**Hand-over note: pluggable optics for a switch maker**

The customer builds data-centre switches and needs a 100G QSFP28 SR4 transceiver. It links racks over 12-fibre multimode cable up to 100 m long. They expect to take 200,000 a year.

**Host**
- Cage for SFF-8661 modules: body section 18.35 x 8.5 mm within 0.1, and 52.4 mm from shoulder to tip.
- Connector to SFF-8679: card edge 16.4 x 1.0 mm, 38 contacts at 0.8 mm pitch. It pushes back with up to 60 N during insertion.
- 3.3 V, 3.5 W at most.
- The host's heat sink rides on the side of the module that has the stop recess. Full traffic is expected at any case temperature from 0 to 70 °C.
- The switch must pass its Class A emission test with every port filled.

**Cable**
- Standard MPO plug to IEC 61754-7, without pins. Its spring presses on our ferrule with up to 11.8 N.
- Cables get tugged: allow 50 N on the plug.

**Handling**
- Technicians swap modules in a running switch, one-handed and without tools, with cables in the ports all round. Freeing the module and drawing it out should take no more than 30 N.
- When nobody is releasing it, it must stay in the cage against 90 N.
- In front of the cage there is room for 70 mm of reach, 15 mm of height and 19 mm of width. The next port starts right beside it.
- The port must be protected from dust in shipping.

**Mass and cost**
- 50 g at most, because a full front panel hangs on its cages.
- The customer's price leaves us about 55 dollars of factory cost. Optics, chips and board will take most of that, so all the mechanical parts together should stay under 4 dollars.

Processes and suppliers are open.

## Design

Positions are in millimetres: x runs from the nose to the card edge, and z from the body's underside.

**What the brief fixes**

The cage fixes the outside from x = 20 to the tip at 72.4, with the stop face at 68.2 and the latch faces at 38.6. What stays open is how the module lets go, where the heat leaves, and how five loads reach the housing: 90 N on the latch, 60 N on the card, 50 N on the plug, 30 N on the handle and 11.8 N on the ferrule.

**1. Housing: cast zinc**

Milling loses on cost. Even five minutes a set would be nearly 17,000 machine hours a year. Cast aluminium would be lighter, but it needs the slower cold-chamber process and wears its dies faster. The 50 g limit leaves room for zinc, so I take hot-chamber castings, plated with nickel for conducting seams.

**2. Three castings, loaded from above**

The shell is a deep trough with its seam at z = 6.85, above the board. Board, fibre and port all drop in from one side. The cover closes it, and a separate nose cap covers the front.

Cover and cap in one piece would need a slot about 0.8 wide and 4.2 deep on each side for the latch strip, which means fragile die cores. As separate parts, both faces of that slot are open to the die. The two nose screws pass through cap and cover into the shell.

**3. Letting go: a slider, not a bail**

A swinging bail with 25 mm of finger reach sweeps about 25 mm up or down, and the brief allows 15 mm of height. A straight pull needs no swing room.

- One stainless strip, 0.4 thick, bridges the port and runs back along both flanks.
- Its tips climb under the cage's flaps on 1-in-2 ramps, about 27 degrees, and lift them flush. Stroke is 2.3.
- Two springs return it. Their length goes from 8.7 to 6.4 against 10.1 free, and their force from 1.3 to 3.5 N each. The closed coils stack to about 5.3, so they never go solid.
- At full stroke the strip meets the shell's nose, and further pull draws the module out through solid metal.

The pull tab is TPU moulded over the strip's prongs. Its legs pass beside the plug and its grip lies below the cable. The worst section is the prong, 2.5 high, with the grip 8 below its middle: 15 x 8 / (0.4 x 2.5² / 6) + 15 / (0.4 x 2.5) = 303 MPa. Half-hard strip yields at 470.

**4. Optics: a fibre jumper between port and engine**

A lens directly behind the port would save the jumper. But its glue would carry the plug's 11.8 N, and the engine would end near x = 16.5, ahead of the cage and its heat sink. So a short ribbon joins a port ferrule to a second ferrule on the lens, at x = 49.5.

- The ribbon runs free for 25.3 and bows 1.05. Its slack is π² x 1.05² / (4 x 25.3) = 0.11, enough for the ferrule's 0.1 of float when cold. At 70 °C the zinc takes up about 0.04, so the bow must grow to 1.25.
- Plug thrust goes through the ferrule and its pin keeper into the shell's bulkhead: 11.8 / (2 x 0.7 x 3) = 2.8 MPa.
- The lens block is PPSU, which passes 850 nm light. A 45 degree face turns the beams by total reflection, so it needs no coating.

**5. Heat: chips face the sink**

The chips and lasers sit on the board face that looks at the shell. Two soft pads, 11 x 2.8, carry heat from the board to pedestals on both sides of the lens. Squeezed to 0.35, at 6 W/mK, they cost 3.4 x 0.35 / (6 x 61.6) x 1000 = 3.2 K if they take all the heat. A third pad on the board's back feeds the cover and presses against the other two, so the board stays down on its ribs.

**6. Card edge and the thin lip**

The board is a low-loss grade of FR4. Its notches fit round the rear screw bosses with 0.2 of play, filled with epoxy. The board can therefore slide to suit the jumper before it is fixed. The 60 N then presses on about 3 x 1 of epoxy a side, or 10 MPa.

Behind the walls, SFF-8661 wants the cover's lip at least 2.0 from the card's middle. A lip 0.7 thick gives 2.05; one of 0.8 would give 1.95 and fail. A 30 N knock on its end gives 30 x 6.7 / (13.5 x 0.7² / 6) = 182 MPa, against about 220 at yield. That is thin, and stays open until drop tests; if the lip bends, the cover needs a stronger zinc alloy.

**7. Keeping the noise in**

Conductive cord lies in a groove along each long seam, squeezed by a quarter. Two conductive pads close round the ribbon where it passes the bulkhead.

**Making, at 200,000 a year**

- Shell, cover, nose cap: hot-chamber zinc, with draft on deep cores. Slides form the flanks of shell and cap. The shell's six screw holes are drilled and tapped.
- Slider, ferrule clip, pin keeper: stamped from strip, one thickness each.
- Receptacle (PBT-GF30), lens block and dust plug (TPE): injection moulded. The port's catches are formed through windows, without undercuts.
- Board: laminated and etched, with its small parts soldered on before the chips are bonded.
- Pull tab: moulded over the slider.
- Springs: coiled stainless wire with closed ends.
- Pads, ribbon gaskets, label: cut on steel-rule dies.
- Bought: fibre jumper, guide pins, chips, laser and detector arrays, seam cord, six M1.6 screws.

**Assembly**

1. Fit guide pins and keeper to the jumper's port ferrule.
2. Bond the chips to the board. Plug the jumper on to the lens and snap on the clip. Move the lens with the lasers lit, then glue it.
3. Slip the receptacle over the port ferrule.
4. Lay one ribbon gasket and the side pads in the shell, then this group. Slide the board to suit and stake it.
5. Build the lid aside: cover, cords, nose cap, slider with tab, springs. The slider enters ahead of its place and slides back.
6. Lay on the back pad and second gasket. Lower the lid with blades holding the springs short, withdraw them, and drive the screws.
7. Test, label, and fit the dust plug.

**Check against the brief**

- Cage fit: right as drawn, 18.35 x 8.5 and 52.4 from shoulder to tip. Holding 0.1 isn't shown: the tolerances of two stacked castings and their plating must be added up. The release tips measure 18.4 across; the slider's 0.15 of side play can bring one out 0.18 past the flank, until the cage's wall pushes it back.
- Card edge: met for the outline, 16.4 x 1.0. The 38 contacts aren't in the model yet; the board's artwork must add them.
- 60 N on the card: met, 10 MPa in the epoxy, which bears about 100 in compression.
- MPO port: to be gauged with plugs. 11.8 N thrust: met, 2.8 MPa at the bulkhead against zinc's 220.
- 50 N on the plug: to be tested hot. Behind each finger the flange is a strip 1.2 x 1.1 over a 3.8 opening: 25 x (3.8/4 - 2.6/8) / (1.2 x 1.1² / 6) = 65 MPa. The fingers, pulled 0.7 off their middle, see 25 x 0.7 / (2.6 x 0.8² / 6) + 25 / (2.6 x 0.8) = 75. That is over half the plastic's cold strength; if strip or fingers fail hot, the receptacle needs a stronger plastic, as the mouth leaves little room for thicker fingers.
- One-handed swap without tools: met, by one straight pull. In a running switch: to be tested.
- Release within 30 N: to be tested. The springs take 7 N; flaps and connector add friction.
- 90 N retention: to be tested in a cage. The shell's lower shoulders alone could carry it at 45 / (1.15 x 0.675) = 58 MPa, against 220 at yield, if the flaps bear fully.
- Room in front: met. Reach 59, or 61.3 with the tab pulled, height 13.4, width 18.4, against 70, 15 and 19.
- Mass: met, 43 g of 50.
- 3.5 W: to be tested. Chips and lasers take 3.4, which leaves only 0.1 for the rest. If that is too little, thriftier chips are needed.
- Full traffic at 0 to 70 °C: to be tested. I estimate the lasers at 13 K over the case, so up to 83 °C. The board's share must be worked out against their rating; more copper under them would lower it.
- 100 m reach and Class A emissions: to be tested.
- Dust: to be tested. The plug closes the port above and below, but leaves gaps of 0.2 or more at its sides, which soft lips must close. The module isn't airtight.
- Cost: not costed; the mechanical parts must be priced against 4 dollars, the whole against 55. Castings, stampings and the moulded-on tab serve it. Aligning the lens with lasers lit and loading the springs with blades work against it.

design.py (build123d, millimetres) builds the pieces and their assembly, and ends with product, the parts list, where each made piece names the folder of its shop programs. Its other words: bodies: what moves as one, the first standing still; joins: how the copies of a body hold; joints: a tree, each at 0 in the pose drawn; holds_by: the pair that keeps a setting, or hand, or load; flexible: thin and springy; stops: copies that meet at the end of a range; springs: their two ends; order: each copy with the way it comes from, and how far; show: about six seconds of the product at work; stands: false if it is held, hung or bolted down; mounted: what a wall, door or bench holds; comes_out: pulls right out; part_of: the larger machine; yearly: how many are made in a year; spec: the ratings, loads, sizes and flows of such a product; tools: tool points with their payload. Part 1 of 2:

FILE: design.py
"""100G QSFP28 SR4 optical transceiver, label side up. x runs from the nose to the card edge; z = 0 is the body's underside."""
from math import pi, radians, sin, sqrt, tan

from build123d import *


# QSFP module, SFF-8661
LENGTH, HALF, HEIGHT = 72.4, 18.35 / 2, 8.5
SHOULDER = LENGTH - 52.4
STOP_FACE, STOP_WIDTH, STOP_DEPTH = LENGTH - 4.2, 11, 1.5  # recess for the cage's tab
LATCH_FACE = STOP_FACE - 29.6  # the cage's flaps stand against it
LATCH_EASE = 0.3  # its outer edge is eased, so that a lifted flap rides over it
WALL_END = STOP_FACE - 2.9 - 0.2  # walls and the full width of the cover end 0.2 before the host's connector
THIN_LIP_END = STOP_FACE + 3.6  # the cover's lip is the standard's lower shell, which runs in under the connector's slot
LEAD_IN = 0.5  # on the corners that enter the cage first
CARD_EDGE, CARD_HALF, CARD = STOP_FACE + 2.5, 8.2, 1.0
CARD_BACK = HEIGHT - 2.25
CARD_FACE = CARD_BACK - CARD

# Castings
NOSE, NOSE_BOTTOM, NOSE_TOP, NOSE_SEAM, SEAM = 15, -2, 10, 5.1, 6.85
COLLAR, COLLAR_END, COLLAR_TOP = 15.5, 18.5, 9.3
THICK_LIP, THIN_LIP, THIN_LIP_HALF = 2.5, 0.7, 6.75
RELIEF, RELIEF_START, NOSE_LINE = 0.15, 46, 0.3  # the flanks ease in toward the rear, and under a line along the nose
LEG, NOTCH, NOTCH_Y, CAP_FRONT, NICK = 6.1, 3.5, 7.2, 0.6, (1, 0.6, 0.4)
WINDOW_X, WINDOW_Z, WINDOW = 3.4, 0, 1.2
LABEL_X, LABEL_LENGTH, LABEL_WIDTH, LABEL_R, LABEL, LABEL_RECESS = 42, 29, 16, 1.2, 0.1, 0.15
EDGE, CORNER, POCKET_R, FLOOR_R, PLAY, FIT, DRAFT = 0.25, 0.5, 0.7, 0.4, 0.05, 0.1, 2
CAP_INSIDE, FINE_DRAFT, TONGUE_HALF, COVER_PARTING = 8.4, 1, 7.6, HEIGHT - THIN_LIP / 2
MOUTH_END, MOUTH_HALF, MOUTH_FLOOR, MOUTH_LEAD, MOUTH_WALL, GROOVE = 11.6, 6.4, -0.7, 0.3, 0.6, 0.6  # room for an MPO plug's sleeve
NECK_HALF, BAY, BAY_FLOOR, BULKHEAD = 4.6, 15.8, 0.4, 2.7
ROOM_HALF, FLOOR, ROOF, RIM = 6.9, 0.7, 7.7, 0.8  # the board's room
RIBS, RIB, RIB_Y, RELIEVED = (32, 42.5, 58.6), 1.2, 6, 0.2  # the board lies on the ribs
BOSS, BOSS_Y, REAR_WALL = 3.2, 4.8, 1.3
SLOT_HALF, SLOT_HEIGHT, WAY_HALF, WAY_FLOOR = 2.75, 5, 2, 2.5  # pocket for two gaskets, and the ribbon's way behind it
BEAD, BEAD_FRONT, BEAD_LENGTH, BEAD_GROOVE, BEAD_DEPTH = 0.6, 19, 41, 0.75, 0.45  # a conductive bead seals each long seam

# Screws, M1.6 countersunk, JCIS 10-70 type 1
THREAD, PITCH, HEAD, HEAD_RIM, CLEARANCE = 1.6, 0.35, 2.4, 0.1, 1.7
SCREW_Y, NOSE_SCREW_X, REAR_SCREW_X, FLANK_SCREW_X, FLANK_SCREW_Z = 6.35, 13.1, 62.5, 1.6, 3.5
NOSE_SCREW, REAR_SCREW, FLANK_SCREW = 8, 5, 2.5  # lengths
TAP_DRILL, TAP_PAST, DRILL_PAST = THREAD - PITCH, 0.6, 1.2  # past the screw's tip

# Latch slider; its y are those of the strip's middle
STRIP, STROKE, RUN = 0.4, 2.3, 0.15  # RUN is its clearance to each casting
BRIDGE_FRONT, BRIDGE_REAR, BRIDGE_TOP, BRIDGE_R, BEND_R = 0.3, 3.3, COLLAR_TOP - RUN, 0.7, 0.4  # the shoulders lie level with the bridge
BAND_Y, FLUSH_Y, DIP_Y, TIP_Y = 7.95, 8.9, 8, 9
BAND_BOTTOM, BAND_TOP, ARM_Z, ARM_HALF, TIP_HALF = 4.9, 7.9, HEIGHT / 2, 2.45, 1.3
ARM_PATH = [(17.9, BAND_Y), (19.9, FLUSH_Y), (27.5, FLUSH_Y), (35.5, DIP_Y), (38.5, DIP_Y), (40.5, TIP_Y), (41.6, TIP_Y), (42.6, DIP_Y - FIT)]
TIP_SLOT_END = 43
PRONG_FRONT, PRONG_REAR, PRONG_BOTTOM, PRONG_TOP = -4.1, -1, 1, 7.4  # inside the tab
KEY_HOLES, KEY_HOLE = [(-2.55, 2.6), (-2.55, 5.6)], 1.2  # the tab flows through them
LUG_X, LUG_BOTTOM, TANG, TANG_LENGTH = 11.7, 3.3, 0.5, 1.4  # each spring sits on an edge of the strip, round a tang
SPRING_SEAT, SPRING_Y, SPRING_Z, SPRING_D, SPRING_WIRE, SPRING_COILS, SPRING_FREE = 3, 7.82, 4, 1.3, 0.23, 21, 10.1  # 1.3 N at rest, 3.5 N pulled

# Pull tab: corners of its side view and of its plan, with their radii
TAB_END, TAB_LOW, GRIP_EDGE, GRIP_RIM, GRIP_DISH, TAB_EDGE, TAB_DRAFT = -39, -3.4, -29.7, 1.8, 0.5, 0.55, 0.6
TAB_TOP = [(-0.1, 7.9, 0), (-4.8, 7.9, 1.8), (-6.1, 3.7, 1.5), (-13, 3.2, 9), (-18, 0.8, 9), (TAB_END - 1, -0.9, 0)]
TAB_BOTTOM = [(TAB_END - 1, TAB_LOW - 0.1, 0), (-18, -2, 9), (-13, 0.5, 9), (-7, 0.9, 1.5), (-5.3, -0.4, 1), (-0.3, -0.4, 0)]
TAB_OUTSIDE = [(1, 9.15, 0), (-6, 9.15, 9), (-11, 8.5, 9), (TAB_END, 7.8, 4.5)]
TAB_INSIDE = [(2, 6.4, 0), (-18, 6.35, 9), (GRIP_EDGE, 5.6, 1.2)]
EAR_END, EAR_BOTTOM, EAR_TOP, EAR_Y = 3.2, NOSE_SEAM + RUN, 6.9, 9

# MPO adapter, IEC 61754-7; its x are counted from the ferrule's mated face
PORT_X, AXIS = 9.9, 3.5
PORT_WIDTH, PORT_HEIGHT, KEY_WIDTH, KEY_DEPTH, PORT_MOUTH, PORT_FLOOR, PORT_WALL = 8.7, 5.1, 3.1, 0.7, -6.6, 0.3, 1
CATCH_X, CATCH_Y, FINGER_TIP, FINGER_Y, FINGER, FINGER_HALF, FINGER_EASE, SLIT = -8.3, 4.25, -9.8, 4.85, 0.8, 1.3, 0.3, 0.6
FLANGE, FLANGE_WIDTH, SLEEVE_WALL, FLOAT, PORT_LEAD, PLASTIC_DRAFT = 1.1, 12.3, 0.9, 0.1, 0.4, 0.5

# Dust plug
PLUG_WIDTH, PLUG_HEIGHT, PLUG_NOTCH, PLUG_LIP = 12.2, 8.1, 4.5, 6.4
PLUG_FLUTE, PLUG_BODY, PLUG_COLLAR, PLUG_FRONT = -2, -3.3, -5.6, -6.4
PLUG_STEM, PLUG_STOP, PLUG_WALL, PLUG_SQUEEZE = 6.5, 7.6, 1.1, 0.6

# MT ferrules, IEC 61754-5, with their pins and ribbon
MT_WIDTH, MT_HEIGHT, MT_LENGTH, MT_SHORT, MT_FLANGE, MT_FLANGE_WIDTH, MT_FLANGE_HEIGHT = 6.4, 2.5, 8, 4, 2, 7, 3
PIN, PIN_Y, PIN_PROUD, PIN_NECK, PIN_HEAD, KEEPER = 0.7, 2.3, 2.5, 0.4, 0.4, 0.3
FIBRE_PITCH, RIBBON_WIDTH, RIBBON, RIBBON_SAG, RIBBON_SLOT, FORK_WIDTH = 0.25, 3.1, 0.3, 1.05, 3.3, 3.5
BAY_END = PORT_X + MT_LENGTH + KEEPER

# Optical engine; its x are counted from the lens's front and its z from the board's face
LENS_X, LENS_LENGTH, LENS_HALF, LENS_HEIGHT, LENS_WALL, POST, BARB, BARB_Z = 49.5, 6.6, 3.6, 3.5, 0.8, 1.6, 0.3, 2.55
BEAM_Z, BEAM_X, ARRAY_Y, MIRROR_HALF, MIRROR = CARD_FACE - AXIS, 1.7, 4 * FIBRE_PITCH, 1.9, 0.4
INDEX, LENSLET, FIBRE_FOCUS, DIE_FOCUS = 1.64, 0.12, 0.5, 0.3  # each lane images its 50 um core on a spot of 30 um
CHIP, ARRAY, DIE_GAP = (3, 2, 0.2), (0.3, 1, 0.15), 0.15  # each array is bonded straight to its chip, by two short wires a lane
CHIP_X, CHIP_Y = BEAM_X + ARRAY[0] / 2 + DIE_GAP + CHIP[0] / 2, 1.1
CLIP, CLIP_R, CLIP_WIDTH, CLIP_TOP, CLIP_KNEE, CLIP_TIP, CLIP_FORK, CLIP_OUT, CLIP_GRIP, CLIP_FLARE = 0.2, 0.8, 6.6, 3.8, 1.3, 0.55, 1, 0.9, 0.35, 0.25

SIDE_PAD_X, SIDE_PAD_Y, SIDE_PAD_SIZE, SIDE_PAD = LENS_X + 1, 5.3, (11, 2.8), 0.5
PAD_X, PAD_SIZE, PAD, PAD_SQUEEZE = LENS_X + 3, (9, 10), 1, 0.3  # each pad is squeezed by this share

# Gaskets round the ribbon
GASKET, GASKET_HEIGHT = 1.5, 3
GASKET_END = BAY_END + PIN_HEAD + FIT + GASKET

# Circuit board
BOARD_FRONT, BOARD_HALF, BOARD_NECK, BOARD_PLAY, BEVEL = 29, 6.7, 4.55, 0.2, 0.3


def span(u0, u1, v0, v1, radius=0, mode=Mode.ADD):
    """A rectangle between its four edges, in the open sketch."""
    with Locations(((u0 + u1) / 2, (v0 + v1) / 2)):
        RectangleRounded(u1 - u0, v1 - v0, radius, mode=mode) if radius else Rectangle(u1 - u0, v1 - v0, mode=mode)


def outline(corners, radius=0):
    """A face through corners (u, v), or (u, v, radius) where one has a radius of its own."""
    clockwise = sum((b[0] - a[0]) * (b[1] + a[1]) for a, b in zip(corners, corners[1:] + corners[:1])) > 0
    with BuildSketch() as face:
        Polygon(*[c[:2] for c in corners[::-1 if clockwise else 1]], align=None)
        for u, v, r in ((*c, radius)[:3] for c in corners):
            if r:
                fillet(face.vertices().sort_by_distance((u, v, 0))[0], r)
    return face.sketch


def both_sides(corners):
    """Half a plan and its mirror image."""
    return [*corners, *[(x, -y, *r) for x, y, *r in reversed(corners)]]


def pocket(plan, top, floor):
    """What a die's core leaves open: drafted walls and a rounded floor."""
    with BuildPart() as core:
        with BuildSketch(Plane.XY.offset(top)):
            add(outline(plan, POCKET_R))
        extrude(amount=floor - top, taper=DRAFT)
        fillet(core.edges().group_by(Axis.Z)[0], FLOOR_R)
    return core.part


def room(inset):
    """Plan of the board's room: it narrows between the rear bosses."""
    return both_sides([(ROOM_FRONT + inset, ROOM_HALF - inset), (BOSS_FRONT - inset, ROOM_HALF - inset),
                       (BOSS_FRONT - inset, BOSS_Y - inset), (WALL_END - REAR_WALL - inset, BOSS_Y - inset)])


def ribs(past_wall):
    """The ribs under the board's edges, in the open sketch."""
    for x in RIBS:
        span(x - RIB / 2, x + RIB / 2, RIB_Y, ROOM_HALF + past_wall, 0.3)
    mirror(about=Plane.XZ)


def cap_inside(z):
    return CAP_INSIDE + (COLLAR_TOP - z) * tan(radians(FINE_DRAFT))


def countersunk(depth):
    """A clearance hole for a flush screw, at the open locations."""
    Cylinder(HEAD / 2, 2 * HEAD_RIM, mode=Mode.SUBTRACT)
    CounterSinkHole(CLEARANCE / 2, HEAD / 2 + HEAD_RIM, depth, 90)


SIDES = (-1, 1)
DOWN, UP = (Align.CENTER, Align.CENTER, Align.MAX), (Align.CENTER, Align.CENTER, Align.MIN)
MOUTH = both_sides([(-2, MOUTH_HALF), (MOUTH_END, MOUTH_HALF)])
FERRULE_BAY = both_sides([(MOUTH_END - 2, NECK_HALF), (BAY, NECK_HALF), (BAY, ROOM_HALF), (BAY_END - FIT, ROOM_HALF)])
ROOM_FRONT, BOSS_FRONT, BOSS_REAR = BAY_END + BULKHEAD, REAR_SCREW_X - BOSS / 2, REAR_SCREW_X + BOSS / 2
MOUTH_ROOF, SLOT_FLOOR = 2 * AXIS - MOUTH_FLOOR, AXIS - SLOT_HEIGHT / 2
FLANGE_SEAT = (PORT_X + PORT_FLOOR, PORT_X + PORT_FLOOR + FLANGE + PLAY + FIT, -FLANGE_WIDTH / 2 - FIT, FLANGE_WIDTH / 2 + FIT, 0.2)
NOSE_SCREWS = [(NOSE_SCREW_X, s * SCREW_Y, NOSE_TOP) for s in SIDES]
REAR_SCREWS = [(REAR_SCREW_X, s * SCREW_Y, HEIGHT) for s in SIDES]
FLANK_SCREWS = [Location((FLANK_SCREW_X, s * HALF, FLANK_SCREW_Z), (-90 * s, 0, 0)) for s in SIDES]
GROOVE_Y, REBATE_Y = DIP_Y - STRIP / 2 - RUN, cap_inside(NOSE_BOTTOM) - PLAY
BEAD_Y, PEDESTAL = (ROOM_HALF + GROOVE_Y) / 2, CARD_FACE - SIDE_PAD * (1 - PAD_SQUEEZE)
LATCH_EDGE = [(LATCH_FACE, HALF - LATCH_EASE), (LATCH_FACE + 3 * LATCH_EASE, HALF)]


def make_shell(tapped=True):
    with BuildPart() as shell:
        with BuildSketch(Plane.XZ):
            add(outline([(0, NOSE_BOTTOM), (COLLAR, NOSE_BOTTOM), (SHOULDER, 0), (LENGTH, 0, EDGE), (LENGTH, THICK_LIP, EDGE), (WALL_END, THICK_LIP),
                         (WALL_END - 0.15, SEAM), (NOSE, SEAM), (NOSE, NOSE_SEAM), (0.15, NOSE_SEAM)]))
        extrude(amount=HALF, both=True)
        chamfer([e for e in shell.edges() if abs(e.center().Y) > HALF - 0.01 and e.center().Z < 0.01 and e.length > 1], EDGE)
        with BuildSketch(Plane.YZ):  # rebates for the nose cap's legs
            Polygon((REBATE_Y, NOSE_BOTTOM), (HALF, NOSE_BOTTOM), (HALF, SEAM), (cap_inside(SEAM) - PLAY, SEAM), align=None)
            mirror(about=Plane.YZ)
        extrude(amount=LEG + FIT, mode=Mode.SUBTRACT)
        with BuildSketch(Plane.XY.offset(ARM_Z - ARM_HALF - RUN)):  # grooves for the arms, which end in the latch faces
            under = [(x - moved, y - STRIP / 2 - RUN) for (x, y), moved in zip(ARM_PATH, (0, 0, STROKE, STROKE))]
            Polygon((NOSE, under[0][1]), *under, (LATCH_FACE, GROOVE_Y), *LATCH_EDGE, (NOSE, HALF), align=None)
            mirror(about=Plane.XZ)
        extrude(amount=HEIGHT, mode=Mode.SUBTRACT)
        with BuildSketch(Plane.XY.offset(ARM_Z - TIP_HALF - RUN)):  # slots for the release tips
            span(LATCH_FACE, TIP_SLOT_END, GROOVE_Y, HALF)
            mirror(about=Plane.XZ)
        extrude(amount=HEIGHT, mode=Mode.SUBTRACT)
        with BuildSketch(Plane.XY.offset(THICK_LIP)):
            Polygon((RELIEF_START, HALF), (WALL_END, HALF - RELIEF), (WALL_END, HALF), align=None)
            mirror(about=Plane.XZ)
        extrude(amount=HEIGHT, mode=Mode.SUBTRACT)
        with BuildSketch(Plane.XY.offset(NOSE_BOTTOM)):  # the cap's seam runs on down the flank
            span(NOSE, NOSE + EDGE, HALF - RELIEF, HALF)
            Polygon((LENGTH - 2 * LEAD_IN, HALF), (LENGTH, HALF - LEAD_IN), (LENGTH, HALF), align=None)
            mirror(about=Plane.XZ)
        extrude(amount=HEIGHT, mode=Mode.SUBTRACT)
        with BuildSketch(Plane.XY.offset(NOSE_BOTTOM)):
            span(LEG, NOSE, HALF - FIT, HALF)
            mirror(about=Plane.XZ)
        extrude(amount=NOSE_LINE - NOSE_BOTTOM, mode=Mode.SUBTRACT)
        with BuildSketch():
            span(STOP_FACE, LENGTH + 1, -STOP_WIDTH / 2, STOP_WIDTH / 2, EDGE)
        extrude(amount=STOP_DEPTH, mode=Mode.SUBTRACT)
        add(pocket(MOUTH, NOSE_SEAM, MOUTH_FLOOR), mode=Mode.SUBTRACT)
        with BuildSketch(Plane.XY.offset(MOUTH_FLOOR)):  # the plug's sleeve has the full width down to its lower edge, and a lead-in
            add(outline(both_sides([(0, MOUTH_HALF + MOUTH_LEAD), (2 * MOUTH_LEAD, MOUTH_HALF), (PORT_X + PORT_MOUTH, MOUTH_HALF)])))
        extrude(amount=HEIGHT, taper=-FINE_DRAFT, mode=Mode.SUBTRACT)
        with BuildSketch(Plane.XY.offset(MOUTH_FLOOR - GROOVE)):  # groove for the receptacle's flange
            span(*FLANGE_SEAT)
        extrude(amount=HEIGHT, mode=Mode.SUBTRACT)
        add(pocket(FERRULE_BAY, SEAM, BAY_FLOOR), mode=Mode.SUBTRACT)
        with BuildSketch(Plane.XY.offset(AXIS - MT_FLANGE_HEIGHT / 2 - FIT)):  # square seat for the pin keeper; it takes the plug's thrust
            span(BAY, BAY_END, -MT_FLANGE_WIDTH / 2 - KEEPER, MT_FLANGE_WIDTH / 2 + KEEPER, 0.2)
        extrude(amount=HEIGHT, mode=Mode.SUBTRACT)
        add(pocket(room(0), SEAM, FLOOR), mode=Mode.SUBTRACT)
        with BuildSketch(Plane.XY.offset(SEAM)):  # the board's notches take the rear bosses
            add(outline(both_sides([(BOSS_FRONT + 1, BOSS_Y - 0.1, 0), (BOSS_REAR, BOSS_Y - 0.1), (BOSS_REAR, CARD_HALF + 0.15, 0.3), (LENGTH, CARD_HALF + 0.15)]), CORNER))
        extrude(amount=CARD_FACE - RELIEVED - SEAM, mode=Mode.SUBTRACT)
        with BuildSketch(Plane.XY.offset(CARD_FACE)):
            ribs(CORNER)
        extrude(amount=FLOOR / 2 - CARD_FACE, taper=-DRAFT)
        with BuildSketch(Plane.XY.offset(PEDESTAL)):  # pedestals for the thermal pads on both sides of the lens
            reach = SIDE_PAD_SIZE[0] / 2 + EDGE
            span(SIDE_PAD_X - reach, SIDE_PAD_X + reach, SIDE_PAD_Y - SIDE_PAD_SIZE[1] / 2 - FIT, ROOM_HALF + CORNER, CORNER)
            mirror(about=Plane.XZ)
        extrude(amount=FLOOR / 2 - PEDESTAL, taper=-DRAFT)
        for half, floor, end in ((SLOT_HALF, SLOT_FLOOR, GASKET_END), (WAY_HALF, WAY_FLOOR, ROOM_FRONT + 1)):
            with BuildSketch(Plane.YZ.offset(BAY)):
                add(outline([(-half - 0.15, SEAM), (-half, floor, 0.3), (half, floor, 0.3), (half + 0.15, SEAM)]))
            extrude(amount=end - BAY, mode=Mode.SUBTRACT)
        with BuildSketch(Plane.XY.offset(NOSE_SEAM)):  # the slider's way over the flank screws
            span(0, LEG, TONGUE_HALF, REBATE_Y)
            mirror(about=Plane.XZ)
        extrude(amount=BAND_BOTTOM - RUN - NOSE_SEAM, taper=FINE_DRAFT, mode=Mode.SUBTRACT)
        with BuildSketch(Plane.XY.offset(NOSE_SEAM)):  # spring pockets, and the slider's way past the screw bosses
            span(SPRING_SEAT, LUG_X + FIT, MOUTH_HALF + MOUTH_WALL, REBATE_Y)
            span(LUG_X, NOSE, TONGUE_HALF, REBATE_Y)
            mirror(about=Plane.XZ)
        extrude(amount=LUG_BOTTOM - RUN - NOSE_SEAM, mode=Mode.SUBTRACT)
        if tapped:
            for screws, length in ((NOSE_SCREWS, NOSE_SCREW), (REAR_SCREWS, REAR_SCREW)):
                with Locations(*screws):
                    Cylinder(THREAD / 2, length + TAP_PAST, align=DOWN, mode=Mode.SUBTRACT)
                    Cylinder(TAP_DRILL / 2, length + DRILL_PAST, align=DOWN, mode=Mode.SUBTRACT)
            with Locations(*FLANK_SCREWS):
                Cylinder(THREAD / 2, HALF - NECK_HALF, align=DOWN, mode=Mode.SUBTRACT)
    return shell.part

def make_cover():
    with BuildPart() as cover:
        with BuildSketch(Plane.XZ):
            add(outline([(COLLAR, SEAM), (WALL_END, SEAM), (WALL_END, HEIGHT - THIN_LIP), (THIN_LIP_END, HEIGHT - THIN_LIP), (THIN_LIP_END, HEIGHT, EDGE),
                         (SHOULDER, HEIGHT), (COLLAR_END, COLLAR_TOP), (COLLAR, COLLAR_TOP)]))
        extrude(amount=HALF, both=True)
        chamfer([e for e in cover.edges() if abs(e.center().Y) > HALF - 0.01 and e.center().Z > HEIGHT - 0.01 and e.length > 1], EDGE)
        chamfer([e for e in cover.edges().filter_by(Axis.X).group_by(Axis.Z)[0]], FIT)
        with BuildSketch(Plane.XY.offset(SEAM)):  # the thin lip is narrower than the body
            span(WALL_END, LENGTH + 1, THIN_LIP_HALF, HALF + 1, EDGE)
            mirror(about=Plane.XZ)
        extrude(amount=HEIGHT, mode=Mode.SUBTRACT)
        with BuildSketch(Plane.XZ):  # tongue under the nose cap; its front is the slider's rear stop
            Polygon((BRIDGE_REAR + 0.1, NOSE_SEAM), (NOSE - PLAY, NOSE_SEAM), (NOSE - PLAY, SEAM), (COLLAR, SEAM), (COLLAR, COLLAR_TOP - CORNER),
                    (NOSE, COLLAR_TOP - CORNER), (NOSE, COLLAR_TOP), (BRIDGE_REAR, COLLAR_TOP), (BRIDGE_REAR, MOUTH_ROOF + GROOVE), align=None)
        extrude(amount=TONGUE_HALF, both=True)
        with BuildSketch(Plane.YZ):  # its sides are drafted from the parting
            lean = HEIGHT * tan(radians(FINE_DRAFT))
            Polygon((TONGUE_HALF - lean, COVER_PARTING - HEIGHT), (HALF, COVER_PARTING), (TONGUE_HALF - lean, COVER_PARTING + HEIGHT), (TONGUE_HALF, COVER_PARTING), align=None)
            mirror(about=Plane.YZ)
        extrude(amount=COLLAR, mode=Mode.SUBTRACT)
        with BuildSketch(Plane.XY.offset(SEAM)):  # upper latch faces
            span(LATCH_FACE, TIP_SLOT_END - FIT, GROOVE_Y + FIT, HALF - FIT)
            Polygon(*LATCH_EDGE, (LATCH_FACE, HALF), align=None, mode=Mode.SUBTRACT)
            mirror(about=Plane.XZ)
        extrude(amount=ARM_Z + TIP_HALF + RUN - SEAM)
        with BuildSketch(Plane.XY.offset(SEAM)):  # the rim laps the seam
            add(outline(room(FIT), POCKET_R))
            span(REAR_SCREW_X, WALL_END, -BOARD_NECK, BOARD_NECK)
        extrude(amount=CARD_BACK + RELIEVED - SEAM)
        with BuildSketch(Plane.XY.offset(ROOF)):
            add(outline(room(RIM), CORNER))
        extrude(amount=CARD_BACK - ROOF, taper=-DRAFT, mode=Mode.SUBTRACT)
        with BuildSketch(Plane.XY.offset(ROOF)):  # stops over the board, which the thermal pad presses on to the shell's ribs
            ribs(-2 * FIT)
        extrude(amount=CARD_BACK + FIT - ROOF, taper=DRAFT)
        with BuildSketch(Plane.XY.offset(SEAM)):  # rib that squeezes the gaskets
            span(BAY_END + PIN_HEAD, GASKET_END - FIT, -SLOT_HALF, SLOT_HALF, 0.3)
        extrude(amount=SLOT_FLOOR + SLOT_HEIGHT - SEAM)
        with BuildSketch(Plane.XY.offset(ROOF)):  # seat of the thermal pad; it runs on to the rear screws
            span(PAD_X - PAD_SIZE[0] / 2 - CORNER, BOSS_REAR, 2 * FIT - ROOM_HALF, ROOM_HALF - 2 * FIT)
        extrude(amount=CARD_BACK + PAD * (1 - PAD_SQUEEZE) - ROOF)
        with BuildSketch(Plane.XY.offset(SEAM)):  # grooves for the seam gaskets
            with Locations(*[(BEAD_FRONT + BEAD_LENGTH / 2, s * BEAD_Y) for s in SIDES]):
                SlotOverall(BEAD_LENGTH + BEAD_GROOVE, BEAD_GROOVE)
        extrude(amount=BEAD_DEPTH, mode=Mode.SUBTRACT)
        for plan in (MOUTH, FERRULE_BAY):
            with BuildSketch(Plane.XY.offset(MOUTH_ROOF)):
                add(outline(plan, CORNER))
                offset(amount=-0.1)
            extrude(amount=NOSE_SEAM - MOUTH_ROOF, taper=-DRAFT, mode=Mode.SUBTRACT)
        with BuildSketch(Plane.XY.offset(MOUTH_ROOF)):
            span(*FLANGE_SEAT)
        extrude(amount=GROOVE, mode=Mode.SUBTRACT)
        with BuildSketch(Plane.XY.offset(HEIGHT)):
            with Locations((LABEL_X, 0)):
                RectangleRounded(LABEL_LENGTH + 0.4, LABEL_WIDTH + 0.4, LABEL_R + 0.2)
        extrude(amount=-LABEL_RECESS, mode=Mode.SUBTRACT)
        with Locations(*REAR_SCREWS):
            countersunk(HEIGHT)
        with BuildSketch(Plane.XY.offset(COVER_PARTING)):  # open slots for the nose screws
            span(NOSE_SCREW_X - CLEARANCE / 2, NOSE_SCREW_X + CLEARANCE / 2, SCREW_Y - CLEARANCE / 2, HALF, CLEARANCE / 2 - PLAY)
            mirror(about=Plane.XZ)
        extrude(amount=COVER_PARTING - NOSE_SEAM, both=True, taper=-FINE_DRAFT, mode=Mode.SUBTRACT)
    return cover.part


def make_nose_cap():
    with BuildPart() as cap:
        with BuildSketch(Plane.YZ):
            half = [(cap_inside(COLLAR_TOP), COLLAR_TOP, 0.3), (cap_inside(NOSE_BOTTOM), NOSE_BOTTOM), (HALF, NOSE_BOTTOM), (HALF, NOSE_TOP, EDGE)]
            add(outline([*half, *[(-y, *rest) for y, *rest in reversed(half)]]))
        extrude(amount=NOSE)
        with BuildSketch(Plane.XZ):  # skirts behind the legs, and the legs' windows
            span(LEG, NOSE + 1, NOSE_BOTTOM - 1, NOSE_SEAM + FIT, EDGE)
            span(-1, CAP_FRONT, NOSE_SEAM, NOSE_TOP)
            with Locations((WINDOW_X, WINDOW_Z)):
                RectangleRounded(WINDOW, WINDOW, 0.15)
        extrude(amount=HALF, both=True, mode=Mode.SUBTRACT)
        with BuildSketch(Plane.XY.offset(NOSE_SEAM)):  # notches for the slider's shoulders
            span(-1, NOTCH, NOTCH_Y, HALF + 1, EDGE)
            mirror(about=Plane.XZ)
        extrude(amount=NOSE_TOP, mode=Mode.SUBTRACT)
        with BuildSketch(Plane.XY.offset(NOSE_TOP)):  # a nick in the edge behind each notch
            span(0, NOTCH + NICK[0], HALF - NICK[1], HALF + 1, EDGE)
            mirror(about=Plane.XZ)
        extrude(amount=-NICK[2], mode=Mode.SUBTRACT)
        with Locations(*NOSE_SCREWS, *FLANK_SCREWS):
            countersunk(1)
    return cap.part


ARM_FRONT = NOSE + STROKE  # this edge meets the nose at full stroke; the gap before it is left open
TIP_END = ARM_PATH[-1][0] + STRIP
BAND_EDGE = [(PRONG_FRONT, PRONG_BOTTOM), (PRONG_REAR, PRONG_BOTTOM, 0.5), (PRONG_REAR, BAND_BOTTOM, 1), (LUG_X, BAND_BOTTOM, 0.2),
             (LUG_X, SPRING_Z + TANG / 2), (LUG_X - TANG_LENGTH, SPRING_Z + TANG / 2, 0.2), (LUG_X - TANG_LENGTH, SPRING_Z - TANG / 2, 0.2), (LUG_X, SPRING_Z - TANG / 2), (LUG_X, LUG_BOTTOM)]
ARM_BOTTOM_EDGE = [(ARM_FRONT, LUG_BOTTOM, FIT), (ARM_FRONT, ARM_Z - ARM_HALF, 0.2),
                   (LATCH_FACE - 1.4, ARM_Z - ARM_HALF, 0.5), (LATCH_FACE - 0.6, ARM_Z - TIP_HALF, 0.2), (TIP_END, ARM_Z - TIP_HALF)]
ARM_TOP_EDGE = [(TIP_END, ARM_Z + TIP_HALF), (LATCH_FACE - 0.6, ARM_Z + TIP_HALF, 0.2), (LATCH_FACE - 1.4, ARM_Z + ARM_HALF, 0.5),
                (NOSE, ARM_Z + ARM_HALF, 0.5), (NOSE - 2, BAND_TOP, 0.5), (BRIDGE_REAR, BAND_TOP)]
PRONG_EDGE = [(BRIDGE_FRONT, BAND_TOP), (BRIDGE_FRONT, PRONG_TOP, 0.15), (PRONG_FRONT, PRONG_TOP, 0.5)]


def make_latch_slider():
    with BuildPart() as slider:
        with BuildSketch():  # the arm steps out flush, dips for the cage's flap and rises to the release tip
            with BuildLine():
                FilletPolyline((PRONG_FRONT, BAND_Y), *ARM_PATH, radius=BEND_R + STRIP / 2)
            trace(line_width=STRIP)
        extrude(amount=BAND_TOP)
        with BuildSketch(Plane.XZ):
            add(outline(BAND_EDGE + ARM_BOTTOM_EDGE + ARM_TOP_EDGE + PRONG_EDGE))
            with Locations(*KEY_HOLES):
                Circle(KEY_HOLE / 2, mode=Mode.SUBTRACT)
        extrude(amount=-HALF - 1, mode=Mode.INTERSECT)
        with BuildSketch(Plane.YZ.offset(BRIDGE_FRONT)):
            with BuildLine():
                FilletPolyline((BAND_Y, BAND_TOP), (BAND_Y, BRIDGE_TOP - STRIP / 2), (0, BRIDGE_TOP - STRIP / 2), radius=BRIDGE_R + STRIP / 2)
            trace(line_width=STRIP)
        extrude(amount=BRIDGE_REAR - BRIDGE_FRONT)
        mirror(about=Plane.XZ)
    return slider.part


def make_pull_tab(keyed=True):
    with BuildPart() as tab:
        with BuildSketch(Plane.XY.offset(TAB_LOW - 0.2)):
            add(outline(both_sides(TAB_OUTSIDE)))
            add(outline(both_sides(TAB_INSIDE)), mode=Mode.SUBTRACT)
        extrude(amount=NOSE_TOP - TAB_LOW, taper=TAB_DRAFT)
        with BuildSketch(Plane.XZ):
            add(outline(TAB_TOP + TAB_BOTTOM))
        extrude(amount=HALF + 1, both=True, mode=Mode.INTERSECT)
        upright = [f for f in tab.faces() if abs(f.normal_at().Z) < 0.02]
        rims = [e for e in tab.edges() if sum(e in f.edges() for f in upright) == 1 and e.center().X < -1]
        fillet(rims, TAB_EDGE)
        (x0, z0, _), (x1, z1, _) = TAB_TOP[-2:]
        grip = Plane((x0, 0, z0), x_dir=(x0 - x1, 0, z0 - z1), z_dir=(z1 - z0, 0, x0 - x1))
        with BuildSketch(grip):  # the grip is dished inside its rim
            dish = [(GRIP_EDGE + 3 - x0, TAB_INSIDE[-1][1]), (TAB_END + GRIP_RIM - x0, TAB_INSIDE[-1][1] + 0.1, TAB_OUTSIDE[-1][2] - GRIP_RIM)]
            add(outline(both_sides(dish)))
        extrude(amount=-GRIP_DISH, taper=20, mode=Mode.SUBTRACT)
        with BuildSketch(Plane.XY.offset(EAR_BOTTOM)):  # ears that lie in the nose cap's notches
            span(PRONG_REAR, EAR_END, BAND_Y, EAR_Y)
            mirror(about=Plane.XZ)
        extrude(amount=EAR_TOP - EAR_BOTTOM)
        if keyed:
            add(make_latch_slider(), mode=Mode.SUBTRACT)
    return tab.part


def make_return_spring():
    with BuildPart() as spring:
        with BuildSketch():
            Circle(SPRING_D / 2)
            Circle(SPRING_D / 2 - SPRING_WIRE, mode=Mode.SUBTRACT)
        extrude(amount=LUG_X - SPRING_SEAT)
    return spring.part


FINGER_INSIDE = [(CATCH_X - 0.3, CATCH_Y), (CATCH_X, FINGER_Y), (PORT_FLOOR, FINGER_Y + 0.1)]


def make_mpo_receptacle():
    with BuildPart() as finger:
        with BuildSketch():
            back = FINGER_Y + FINGER  # the tip is eased, so that it spreads clear of the mouth's wall
            Polygon((CATCH_X, back), (FINGER_TIP, back - FINGER_EASE), (FINGER_TIP, FINGER_Y + 0.1), (CATCH_X - 0.5, CATCH_Y), *FINGER_INSIDE, (PORT_FLOOR, back + 0.1), align=None)
        extrude(amount=FINGER_HALF, both=True)
        with BuildSketch(Plane.YZ.offset(PORT_FLOOR)):
            Rectangle(2 * HALF, 2 * FINGER_HALF)
        extrude(amount=FINGER_TIP - PORT_FLOOR, taper=PLASTIC_DRAFT, mode=Mode.INTERSECT)
        mirror(about=Plane.XZ)
    with BuildPart() as receptacle:
        with BuildSketch(Plane.YZ.offset(PORT_FLOOR)):
            RectangleRounded(PORT_WIDTH + 2 * PORT_WALL, MOUTH_ROOF - MOUTH_FLOOR - 2 * FIT, 1)
        extrude(amount=PORT_MOUTH - PORT_FLOOR, taper=PLASTIC_DRAFT)
        with BuildSketch(Plane.YZ.offset(PORT_FLOOR)):  # port, key slot and the fingers' openings
            RectangleRounded(PORT_WIDTH, PORT_HEIGHT, CORNER)
            span(-KEY_WIDTH / 2, KEY_WIDTH / 2, -PORT_HEIGHT / 2 - KEY_DEPTH, 0)
            Rectangle(2 * HALF, 2 * (FINGER_HALF + SLIT))
        extrude(amount=PORT_MOUTH - PORT_FLOOR, taper=-PLASTIC_DRAFT, mode=Mode.SUBTRACT)
        for width, height, z in ((PORT_WIDTH, PORT_HEIGHT, 0), (KEY_WIDTH, PORT_HEIGHT, -KEY_DEPTH)):  # lead-ins for the plug and its key
            with BuildSketch(Plane.YZ.offset(PORT_MOUTH)):
                with Locations((0, z)):
                    RectangleRounded(width + 2 * PORT_LEAD, height + 2 * PORT_LEAD, CORNER + PORT_LEAD)
            extrude(amount=2 * PORT_LEAD, taper=30, mode=Mode.SUBTRACT)
        add(finger.part)
        with BuildSketch(Plane.YZ.offset(PORT_FLOOR)):  # flange, with windows behind the catches
            RectangleRounded(FLANGE_WIDTH, MOUTH_ROOF - MOUTH_FLOOR + 2 * (GROOVE - FIT), CORNER)
            span(CATCH_Y - PLAY, FINGER_INSIDE[-1][1], -FINGER_HALF, FINGER_HALF, mode=Mode.SUBTRACT)
            span(-FINGER_INSIDE[-1][1], PLAY - CATCH_Y, -FINGER_HALF, FINGER_HALF, mode=Mode.SUBTRACT)
        extrude(amount=FLANGE)
        with BuildSketch(Plane.YZ.offset(PORT_FLOOR + FLANGE)):  # sleeve in which the ferrule floats
            RectangleRounded(MT_WIDTH + 2 * (SLEEVE_WALL + FIT + PLAY), MT_HEIGHT + 2 * (SLEEVE_WALL + FIT + PLAY), CORNER)
        extrude(amount=MT_LENGTH - MT_FLANGE - FLOAT - PORT_FLOOR - FLANGE, taper=PLASTIC_DRAFT)
        with BuildSketch(Plane.YZ.offset(PORT_FLOOR)):
            Rectangle(MT_WIDTH + 2 * FIT, MT_HEIGHT + 2 * FIT)
        extrude(amount=MT_LENGTH, taper=-PLASTIC_DRAFT, mode=Mode.SUBTRACT)
    return receptacle.part


def make_dust_plug():
    with BuildPart() as plug:
        with BuildSketch(Plane.YZ.offset(PLUG_BODY)):
            RectangleRounded(PLUG_WIDTH, PLUG_HEIGHT, 0.4)
        extrude(amount=-PLUG_BODY, taper=1)
        with BuildSketch(Plane.YZ.offset(PLUG_FLUTE)):
            with Locations((0, PLUG_HEIGHT / 2), (0, -PLUG_HEIGHT / 2)):
                Rectangle(PLUG_NOTCH, 0.4)
        extrude(amount=PLUG_STEM, mode=Mode.SUBTRACT)
        with BuildSketch(Plane.YZ.offset(PLUG_BODY)):  # collar, notched for a fingernail
            RectangleRounded(PLUG_WIDTH + 0.2, PLUG_HEIGHT + 0.8, 0.3)
            with Locations((0, PLUG_LIP), (0, -PLUG_LIP)):
                Rectangle(PLUG_NOTCH, PLUG_LIP, mode=Mode.SUBTRACT)
        extrude(amount=PLUG_COLLAR - PLUG_BODY)
        with BuildSketch(Plane.YZ.offset(PLUG_COLLAR)):
            RectangleRounded(PLUG_WIDTH - 0.4, PLUG_LIP, 0.4)
        extrude(amount=PLUG_FRONT - PLUG_COLLAR)
        with BuildSketch(Plane.YZ):  # its shoulders land on the port's rim, well before the guide pins
            RectangleRounded(2 * CATCH_Y - 1, PLUG_STOP, CORNER)
        extrude(amount=PORT_X + PORT_MOUTH, taper=1)
        with BuildSketch(Plane.YZ):  # the stem is squeezed between the port's roof and floor
            RectangleRounded(2 * CATCH_Y, PORT_HEIGHT + PLUG_SQUEEZE, 1)
        extrude(amount=PLUG_STEM, taper=PLASTIC_DRAFT)
        chamfer(plug.faces().sort_by(Axis.X)[-1].edges(), 0.4)
        for width, height, end in ((PLUG_WIDTH - 0.4, PLUG_LIP + 0.2, 0), (2 * CATCH_Y, PORT_HEIGHT, PLUG_STEM)):
            with BuildSketch(Plane.YZ.offset(PLUG_FRONT)):
                RectangleRounded(width - 2 * PLUG_WALL, height - 2 * PLUG_WALL, CORNER)
            extrude(amount=end - PLUG_WALL - PLUG_FRONT, taper=1, mode=Mode.SUBTRACT)
    return plug.part


def make_mt_ferrule(length):
    with BuildPart() as ferrule:
        with BuildSketch(Plane.YZ):
            Rectangle(MT_WIDTH, MT_HEIGHT)
        extrude(amount=length)
        with BuildSketch(Plane.YZ.offset(length)):
            Rectangle(MT_FLANGE_WIDTH, MT_FLANGE_HEIGHT)
        extrude(amount=-MT_FLANGE)
        with BuildSketch(Plane.YZ):
            with Locations((PIN_Y, 0), (-PIN_Y, 0)):
                Circle(PIN / 2)
        extrude(amount=length, mode=Mode.SUBTRACT)
    return ferrule.part


def make_fibre_ribbon():
    """Its bow, of radius 30 or more, holds the slack for the ferrule's float and for heat."""
    start, end = PORT_X + MT_LENGTH, LENS_X - MT_SHORT
    with BuildPart() as ribbon:
        with BuildLine(Plane.XZ):
            Line((start, 0), (GASKET_END, 0))
            Spline(*[(GASKET_END + (end - GASKET_END) * k / 16, -RIBBON_SAG * sin(pi * k / 16) ** 2) for k in range(17)], tangents=[(1, 0), (1, 0)])
        with BuildSketch(Plane.YZ.offset(start)):
            SlotOverall(RIBBON_WIDTH, RIBBON)
        sweep()
    return ribbon.part


def make_guide_pin():
    with BuildPart() as pin:
        with BuildSketch():
            r, neck, head = PIN / 2, PIN_NECK / 2, MT_LENGTH + KEEPER
            Polygon((-PIN_PROUD, 0), (-PIN_PROUD, neck), (0.5 - PIN_PROUD, r), (MT_LENGTH - FIT, r), (MT_LENGTH - FIT, neck), (head, neck), (head, r), (head + PIN_HEAD, r), (head + PIN_HEAD, 0), align=None)
        revolve(axis=Axis.X)
    return pin.part


KEEPER_SLOTS = [(-PIN_Y, PIN_NECK + FIT), (0, RIBBON_SLOT), (PIN_Y, PIN_NECK + FIT)]


def make_pin_keeper():
    with BuildPart() as keeper:
        with BuildSketch():
            RectangleRounded(MT_FLANGE_WIDTH, MT_FLANGE_HEIGHT, KEEPER)
            for y, width in KEEPER_SLOTS:
                span(y - width / 2, y + width / 2, -PIN_NECK / 2, MT_HEIGHT, KEEPER / 2, Mode.SUBTRACT)
        extrude(amount=KEEPER)
    return keeper.part


def sag(focus, r=LENSLET):
    """Depth at r of the hyperbolic face that makes the light from its focus parallel."""
    radius = focus * (INDEX - 1)
    return r * r / (radius + sqrt(radius * radius + (INDEX * INDEX - 1) * r * r))


def lenslet(focus):
    """Its focus lies at the origin, and it stands on a face at z = focus + sag."""
    with BuildPart() as dome:
        with BuildSketch(Plane.XZ):
            with BuildLine():
                face = Spline(*[(LENSLET * k / 8, focus + sag(focus, LENSLET * k / 8)) for k in range(9)])
                Polyline(face @ 1, (LENSLET, focus + LENSLET), (0, focus + LENSLET), face @ 0)
            make_face()
        revolve(axis=Axis.Z)
    return dome.part

def make_lens_block():
    with BuildPart() as lens:
        with BuildSketch(Plane.YZ):
            add(outline([(-LENS_HALF, 0), (LENS_HALF, 0), (LENS_HALF - 0.1, LENS_HEIGHT, 0.3), (0.1 - LENS_HALF, LENS_HEIGHT, 0.3)]))
        extrude(amount=LENS_LENGTH)
        with BuildSketch(Plane.XZ):  # the clip snaps over this barb
            Polygon((LENS_LENGTH, BARB_Z - BARB / 2), (LENS_LENGTH + BARB, BARB_Z), (LENS_LENGTH + BARB, BARB_Z + BARB / 2), (LENS_LENGTH, LENS_HEIGHT), align=None)
        extrude(amount=CLIP_WIDTH / 2 - FIT, both=True)
        with BuildSketch():  # pocket over the chips
            span(LENS_WALL, LENS_LENGTH - LENS_WALL, LENS_WALL - LENS_HALF, LENS_HALF - LENS_WALL, 0.2)
        extrude(amount=ARRAY[2] + DIE_FOCUS + sag(DIE_FOCUS), mode=Mode.SUBTRACT)
        with BuildSketch(Plane.XZ):  # the 45 degree face turns the light into the fibres
            front, rear = BEAM_X - MIRROR, BEAM_X + MIRROR
            Polygon((front - 0.1, LENS_HEIGHT), (front, BEAM_Z + MIRROR), (rear, BEAM_Z - MIRROR), (rear + 1, BEAM_Z - MIRROR), (rear + 1.1, LENS_HEIGHT), align=None)
        extrude(amount=MIRROR_HALF, both=True, mode=Mode.SUBTRACT)
        with BuildSketch(Plane.YZ):  # the fibres end in the front face's plane
            with Locations((0, BEAM_Z)):
                RectangleRounded(RIBBON_SLOT, 1, 0.2)
        extrude(amount=FIBRE_FOCUS + sag(FIBRE_FOCUS), mode=Mode.SUBTRACT)
        lanes = [s * ARRAY_Y + (k - 1.5) * FIBRE_PITCH for s in SIDES for k in range(4)]
        with Locations(*[Location((0, y, BEAM_Z), (0, 90, 0)) for y in lanes]):
            add(lenslet(FIBRE_FOCUS))
        with Locations(*[(BEAM_X, y, ARRAY[2]) for y in lanes]):
            add(lenslet(DIE_FOCUS))
        with BuildSketch(Plane.YZ):  # posts for the ferrule's pin holes
            with Locations((PIN_Y, BEAM_Z), (-PIN_Y, BEAM_Z)):
                Circle(PIN / 2)
        extrude(amount=-POST)
        chamfer(lens.edges().group_by(Axis.X)[0], 0.1)
    return lens.part


CLIP_LEG = [(CLIP_FLARE, CLIP_TIP), (-CLIP_GRIP, CLIP_KNEE), (CLIP_OUT, CLIP_TOP)]  # how far it stands off the face that it presses, and how high
CLIP_PATH = [(-MT_SHORT - CLIP / 2 - off, z) for off, z in CLIP_LEG] + [(LENS_LENGTH + CLIP / 2 + off, z) for off, z in CLIP_LEG[::-1]]


def make_ferrule_clip():
    """Its flared legs spread over ferrule and lens, and press the one on to the other; its back seats on the lens."""
    with BuildPart() as clip:
        with BuildSketch(Plane.XZ):
            with BuildLine():
                FilletPolyline(*CLIP_PATH, radius=CLIP_R + CLIP / 2)
            trace(line_width=CLIP)
        extrude(amount=CLIP_WIDTH / 2, both=True)
        with BuildSketch():  # the front leg is forked round the ribbon, on into the back
            span(-2 * MT_SHORT, CLIP_FORK - MT_SHORT, -FORK_WIDTH / 2, FORK_WIDTH / 2, CLIP)
        extrude(amount=CLIP_TOP + CLIP, mode=Mode.SUBTRACT)
    return clip.part


BOARD_OUTLINE = both_sides([(x - CARD_EDGE, *rest) for x, *rest in [
    (BOARD_FRONT, BOARD_HALF, CORNER), (BOSS_FRONT - BOARD_PLAY, BOARD_HALF, POCKET_R), (BOSS_FRONT - BOARD_PLAY, BOARD_NECK, CORNER),
    (BOSS_REAR + BOARD_PLAY, BOARD_NECK, CORNER), (BOSS_REAR + BOARD_PLAY, CARD_HALF, CORNER), (CARD_EDGE, CARD_HALF, 0)]])


def make_board():
    """Its origin is the middle of the card edge."""
    with BuildPart() as board:
        with BuildSketch():
            add(outline(BOARD_OUTLINE))
        extrude(amount=CARD)
        chamfer(board.edges().filter_by(Axis.Y).group_by(Axis.X)[-1], BEVEL)
    return board.part


def make_die(size):
    """A bare chip; its bond wires are left out"""
    with BuildPart() as die:
        Box(*size, align=UP)
    return die.part


def make_flat(length, width, radius, thickness):
    with BuildPart() as flat:
        with BuildSketch():
            RectangleRounded(length, width, radius)
        extrude(amount=thickness)
    return flat.part


PAD_BLANK, SIDE_PAD_BLANK = (*PAD_SIZE, CORNER, PAD), (*SIDE_PAD_SIZE, CORNER, SIDE_PAD)
GASKET_BLANK, LABEL_BLANK = (2 * SLOT_HALF + 0.3, GASKET_HEIGHT, EDGE, GASKET), (LABEL_LENGTH, LABEL_WIDTH, LABEL_R, LABEL)


def make_thermal_pad():
    return make_flat(*PAD_BLANK)


def make_side_thermal_pad():
    return make_flat(*SIDE_PAD_BLANK)


def make_seam_gasket():
    with BuildPart() as bead:
        with BuildSketch(Plane.YZ):
            Circle(BEAD / 2)
        extrude(amount=BEAD_LENGTH)
    return bead.part


def make_emi_gasket():
    return make_flat(*GASKET_BLANK)


def make_label():
    return make_flat(*LABEL_BLANK)


def make_screw(length):
    with BuildPart() as screw:
        with BuildSketch(Plane.XZ):
            r, head = THREAD / 2, HEAD / 2
            Polygon((0, 0), (head, 0), (head, -HEAD_RIM), (r, r - head - HEAD_RIM), (r, 0.2 - length), (r - 0.2, -length), (0, -length), align=None)
        revolve(axis=Axis.Z)
        for plane in (Plane.XZ, Plane.YZ):  # cross recess
            with BuildSketch(plane):
                Polygon((-0.8, 0), (0.8, 0), (0.2, -0.8), (-0.2, -0.8), align=None)
            extrude(amount=0.2, both=True, mode=Mode.SUBTRACT)
    return screw.part


LIFT = -TAB_LOW
if __name__ == "__main__":
    module = Pos(0, 0, LIFT)
    port = module * Pos(PORT_X, 0, AXIS)
    engine = module * Location((LENS_X, 0, CARD_FACE), (180, 0, 0))
    gasket, spring, pin, chip, array = make_emi_gasket(), make_return_spring(), make_guide_pin(), make_die(CHIP), make_die(ARRAY)
    assembly = Compound(children=[
        module * make_shell(),  # Shell-1
        module * make_cover(),  # Cover-1
        module * make_nose_cap(),  # Nose cap-1
        module * make_latch_slider(),  # Latch slider-1
        module * make_pull_tab(),  # Pull tab-1
        *[module * Location((SPRING_SEAT, s * SPRING_Y, SPRING_Z), (0, 90, 0)) * spring for s in SIDES],  # Return spring
        port * make_mpo_receptacle(),  # MPO receptacle-1
        module * Pos(0, 0, AXIS) * make_dust_plug(),  # Dust plug-1
        port * make_mt_ferrule(MT_LENGTH),  # MT ferrule-1
        module * Location((LENS_X, 0, AXIS), (0, 0, 180)) * make_mt_ferrule(MT_SHORT),  # Lens ferrule-1
        module * Pos(0, 0, AXIS) * make_fibre_ribbon(),  # Fibre ribbon-1
        *[port * Pos(0, s * PIN_Y, 0) * pin for s in SIDES],  # Guide pin
        port * Plane.YZ.offset(MT_LENGTH).location * make_pin_keeper(),  # Pin keeper-1
        module * Location((CARD_EDGE, 0, CARD_BACK), (180, 0, 0)) * make_board(),  # Board-1
        engine * Pos(CHIP_X, CHIP_Y) * chip,  # Laser driver-1
        engine * Pos(CHIP_X, -CHIP_Y) * chip,  # Amplifier-1
        engine * Pos(BEAM_X, ARRAY_Y) * array,  # Laser array-1
        engine * Pos(BEAM_X, -ARRAY_Y) * array,  # Detector array-1
        engine * make_lens_block(),  # Lens block-1
        engine * make_ferrule_clip(),  # Ferrule clip-1
        module * Pos(PAD_X, 0, CARD_BACK) * make_thermal_pad(),  # Thermal pad-1
        *[module * Pos(SIDE_PAD_X, s * SIDE_PAD_Y, PEDESTAL) * make_side_thermal_pad() for s in SIDES],  # Side thermal pad
        *[module * Pos(BEAD_FRONT, s * BEAD_Y, SEAM + BEAD_DEPTH - BEAD / 2) * make_seam_gasket() for s in SIDES],  # Seam gasket
        *[module * Pos(GASKET_END - GASKET, 0, AXIS + s * GASKET_HEIGHT / 2) * Plane.YZ.location * gasket for s in SIDES],  # EMI gasket
        module * Pos(LABEL_X, 0, HEIGHT - LABEL_RECESS) * make_label(),  # Label-1
        *[module * Pos(at) * make_screw(NOSE_SCREW) for at in NOSE_SCREWS],  # Nose screw
        *[module * Pos(at) * make_screw(REAR_SCREW) for at in REAR_SCREWS],  # Rear screw
        *[module * at * make_screw(FLANK_SCREW) for at in FLANK_SCREWS],  # Flank screw
    ])


def screw(length):
    return {"bought": f"countersunk cross-recess micro screw M1.6x{length}, head {HEAD}, with locking patch", "material": "stainless steel 304", "finish": "stainless steel",
            "threads": [{"male": True, "d": THREAD, "pitch": PITCH, "from": [0, 0, -0.5], "to": [0, 0, -length]}]}


def pair(name):
    return [f"{name}-1", f"{name}-2"]


JUMPER = "MT to MT fibre jumper, 12 bend-insensitive fibres 50/125 OM4"
DIES = ["Laser driver-1", "Amplifier-1", "Laser array-1", "Detector array-1"]
FROM_TOP, FROM_BELOW, FROM_FRONT = ({"from": way, "travel": 15} for way in ([0, 0, 1], [0, 0, -1], [-1, 0, 0]))
product = {
    "name": "100G QSFP28 SR4 optical transceiver",
    "yearly": 200000,
    "pieces": {
        "Shell": {"folder": "shell", "material": "zinc", "finish": "nickel"},
        "Cover": {"folder": "cover", "material": "zinc", "finish": "nickel"},
        "Nose cap": {"folder": "nose_cap", "material": "zinc", "finish": "nickel"},
        "Latch slider": {"folder": "latch_slider", "material": "stainless steel 304", "finish": "stainless steel"},  # half-hard strip, yield 470 MPa
        "Pull tab": {"folder": "pull_tab", "material": "TPU", "finish": "#0a55b0 plastic"},
        "Return spring": {"folder": "return_spring", "material": "stainless steel 304", "finish": "stainless steel"},
        "MPO receptacle": {"folder": "mpo_receptacle", "material": "PBT-GF30 V0", "finish": "black plastic"},
        "Dust plug": {"folder": "dust_plug", "material": "TPE", "finish": "black plastic"},
        "Pin keeper": {"folder": "pin_keeper", "material": "stainless steel 304", "finish": "stainless steel"},
        "Board": {"folder": "board", "material": "FR4", "finish": "green plastic"},  # low-loss laminate
        "Lens block": {"folder": "lens_block", "material": "PPSU", "finish": "clear"},
        "Ferrule clip": {"folder": "ferrule_clip", "material": "stainless spring steel 301", "finish": "stainless steel", "flexible": True},
        "Thermal pad": {"folder": "thermal_pad", "material": "silicone", "finish": "grey rubber"},  # very soft gap filler, 6 W/mK
        "Side thermal pad": {"folder": "side_thermal_pad", "material": "silicone", "finish": "grey rubber"},  # the same gap filler
        "Seam gasket": {"bought": f"conductive silicone cord {BEAD}, nickel-graphite filled, cut to {BEAD_LENGTH}", "material": "silicone", "finish": "dark grey rubber"},
        "EMI gasket": {"folder": "emi_gasket", "material": "silicone", "finish": "dark grey rubber"},  # nickel-graphite filled
        "Label": {"folder": "label", "material": "PET", "finish": "white plastic"},
        "MT ferrule": {"bought": JUMPER, "material": "PPS-GF40", "finish": "dark grey plastic", "grams": 0.25},
        "Lens ferrule": {"bought": JUMPER, "material": "PPS-GF40", "finish": "dark grey plastic", "grams": 0.13},
        "Fibre ribbon": {"bought": JUMPER, "material": "glass", "finish": "#5fc8d0 plastic", "grams": 0.02},  # twelve coated fibres
        "Guide pin": {"bought": "MT guide pin 0.7, grooved", "material": "stainless steel 420", "finish": "stainless steel"},
        "Laser driver": {"bought": "4 x 25 Gb/s VCSEL driver chip with CDR, 3.3 V 1.8 W", "material": "silicon", "finish": "dark grey plastic", "grams": 0.003},
        "Amplifier": {"bought": "4 x 25 Gb/s transimpedance amplifier chip with CDR, 3.3 V 1.5 W", "material": "silicon", "finish": "dark grey plastic", "grams": 0.003},
        "Laser array": {"bought": "1 x 4 VCSEL array chip, 850 nm, pitch 0.25, 0.1 W", "material": "gallium arsenide", "finish": "gold"},
        "Detector array": {"bought": "1 x 4 PIN photodiode array chip, 850 nm, pitch 0.25", "material": "gallium arsenide", "finish": "gold"},
        "Nose screw": screw(NOSE_SCREW),
        "Rear screw": screw(REAR_SCREW),
        "Flank screw": screw(FLANK_SCREW),
    },
    "bodies": {"module": ["Shell-1"], "slider": ["Latch slider-1", "Pull tab-1"], "plug": ["Dust plug-1"]},
    "joins": [["Pull tab-1", "Latch slider-1", "overmould"], ["Lens block-1", "Board-1", "glue"], ["Ferrule clip-1", "Lens block-1", "snap"], ["Label-1", "Cover-1", "glue"],
              ["Pin keeper-1", "MT ferrule-1", "glue"], *[[bead, "Cover-1", "glue"] for bead in pair("Seam gasket")],
              ["Board-1", "Shell-1", "glue"],  # the board is slid to suit the jumper's length, then epoxy fills the play in its notches
              ["Thermal pad-1", "Board-1", "glue"], *[[pad, "Shell-1", "glue"] for pad in pair("Side thermal pad")],  # they hold by their own tack
              *[[die, "Board-1", "glue"] for die in DIES]],  # silver epoxy; gold wires join array to chip and chip to board
    "joints": [
        {"name": "release", "type": "slide", "on": "module", "moves": "slider", "at": [LUG_X, 0, LIFT + BAND_BOTTOM], "axis": [-1, 0, 0], "range": [0, STROKE]},
        {"name": "uncap", "type": "slide", "on": "module", "moves": "plug", "at": [0, 0, LIFT + AXIS], "axis": [-1, 0, 0], "range": [0, 12],
         "comes_out": True, "holds_by": ["Dust plug-1", "MPO receptacle-1"]},
    ],
    "stops": [{"joint": "release", "at": 0, "between": ["Latch slider-1", "Cover-1"]}, {"joint": "release", "at": STROKE, "between": ["Latch slider-1", "Shell-1"]},
              {"joint": "uncap", "at": 0, "between": ["Dust plug-1", "MPO receptacle-1"]}],
    "springs": [{"copy": copy, "from": ["module", [SPRING_SEAT, s * SPRING_Y, LIFT + SPRING_Z]], "to": ["slider", [LUG_X, s * SPRING_Y, LIFT + SPRING_Z]]}
                for copy, s in zip(pair("Return spring"), SIDES)],
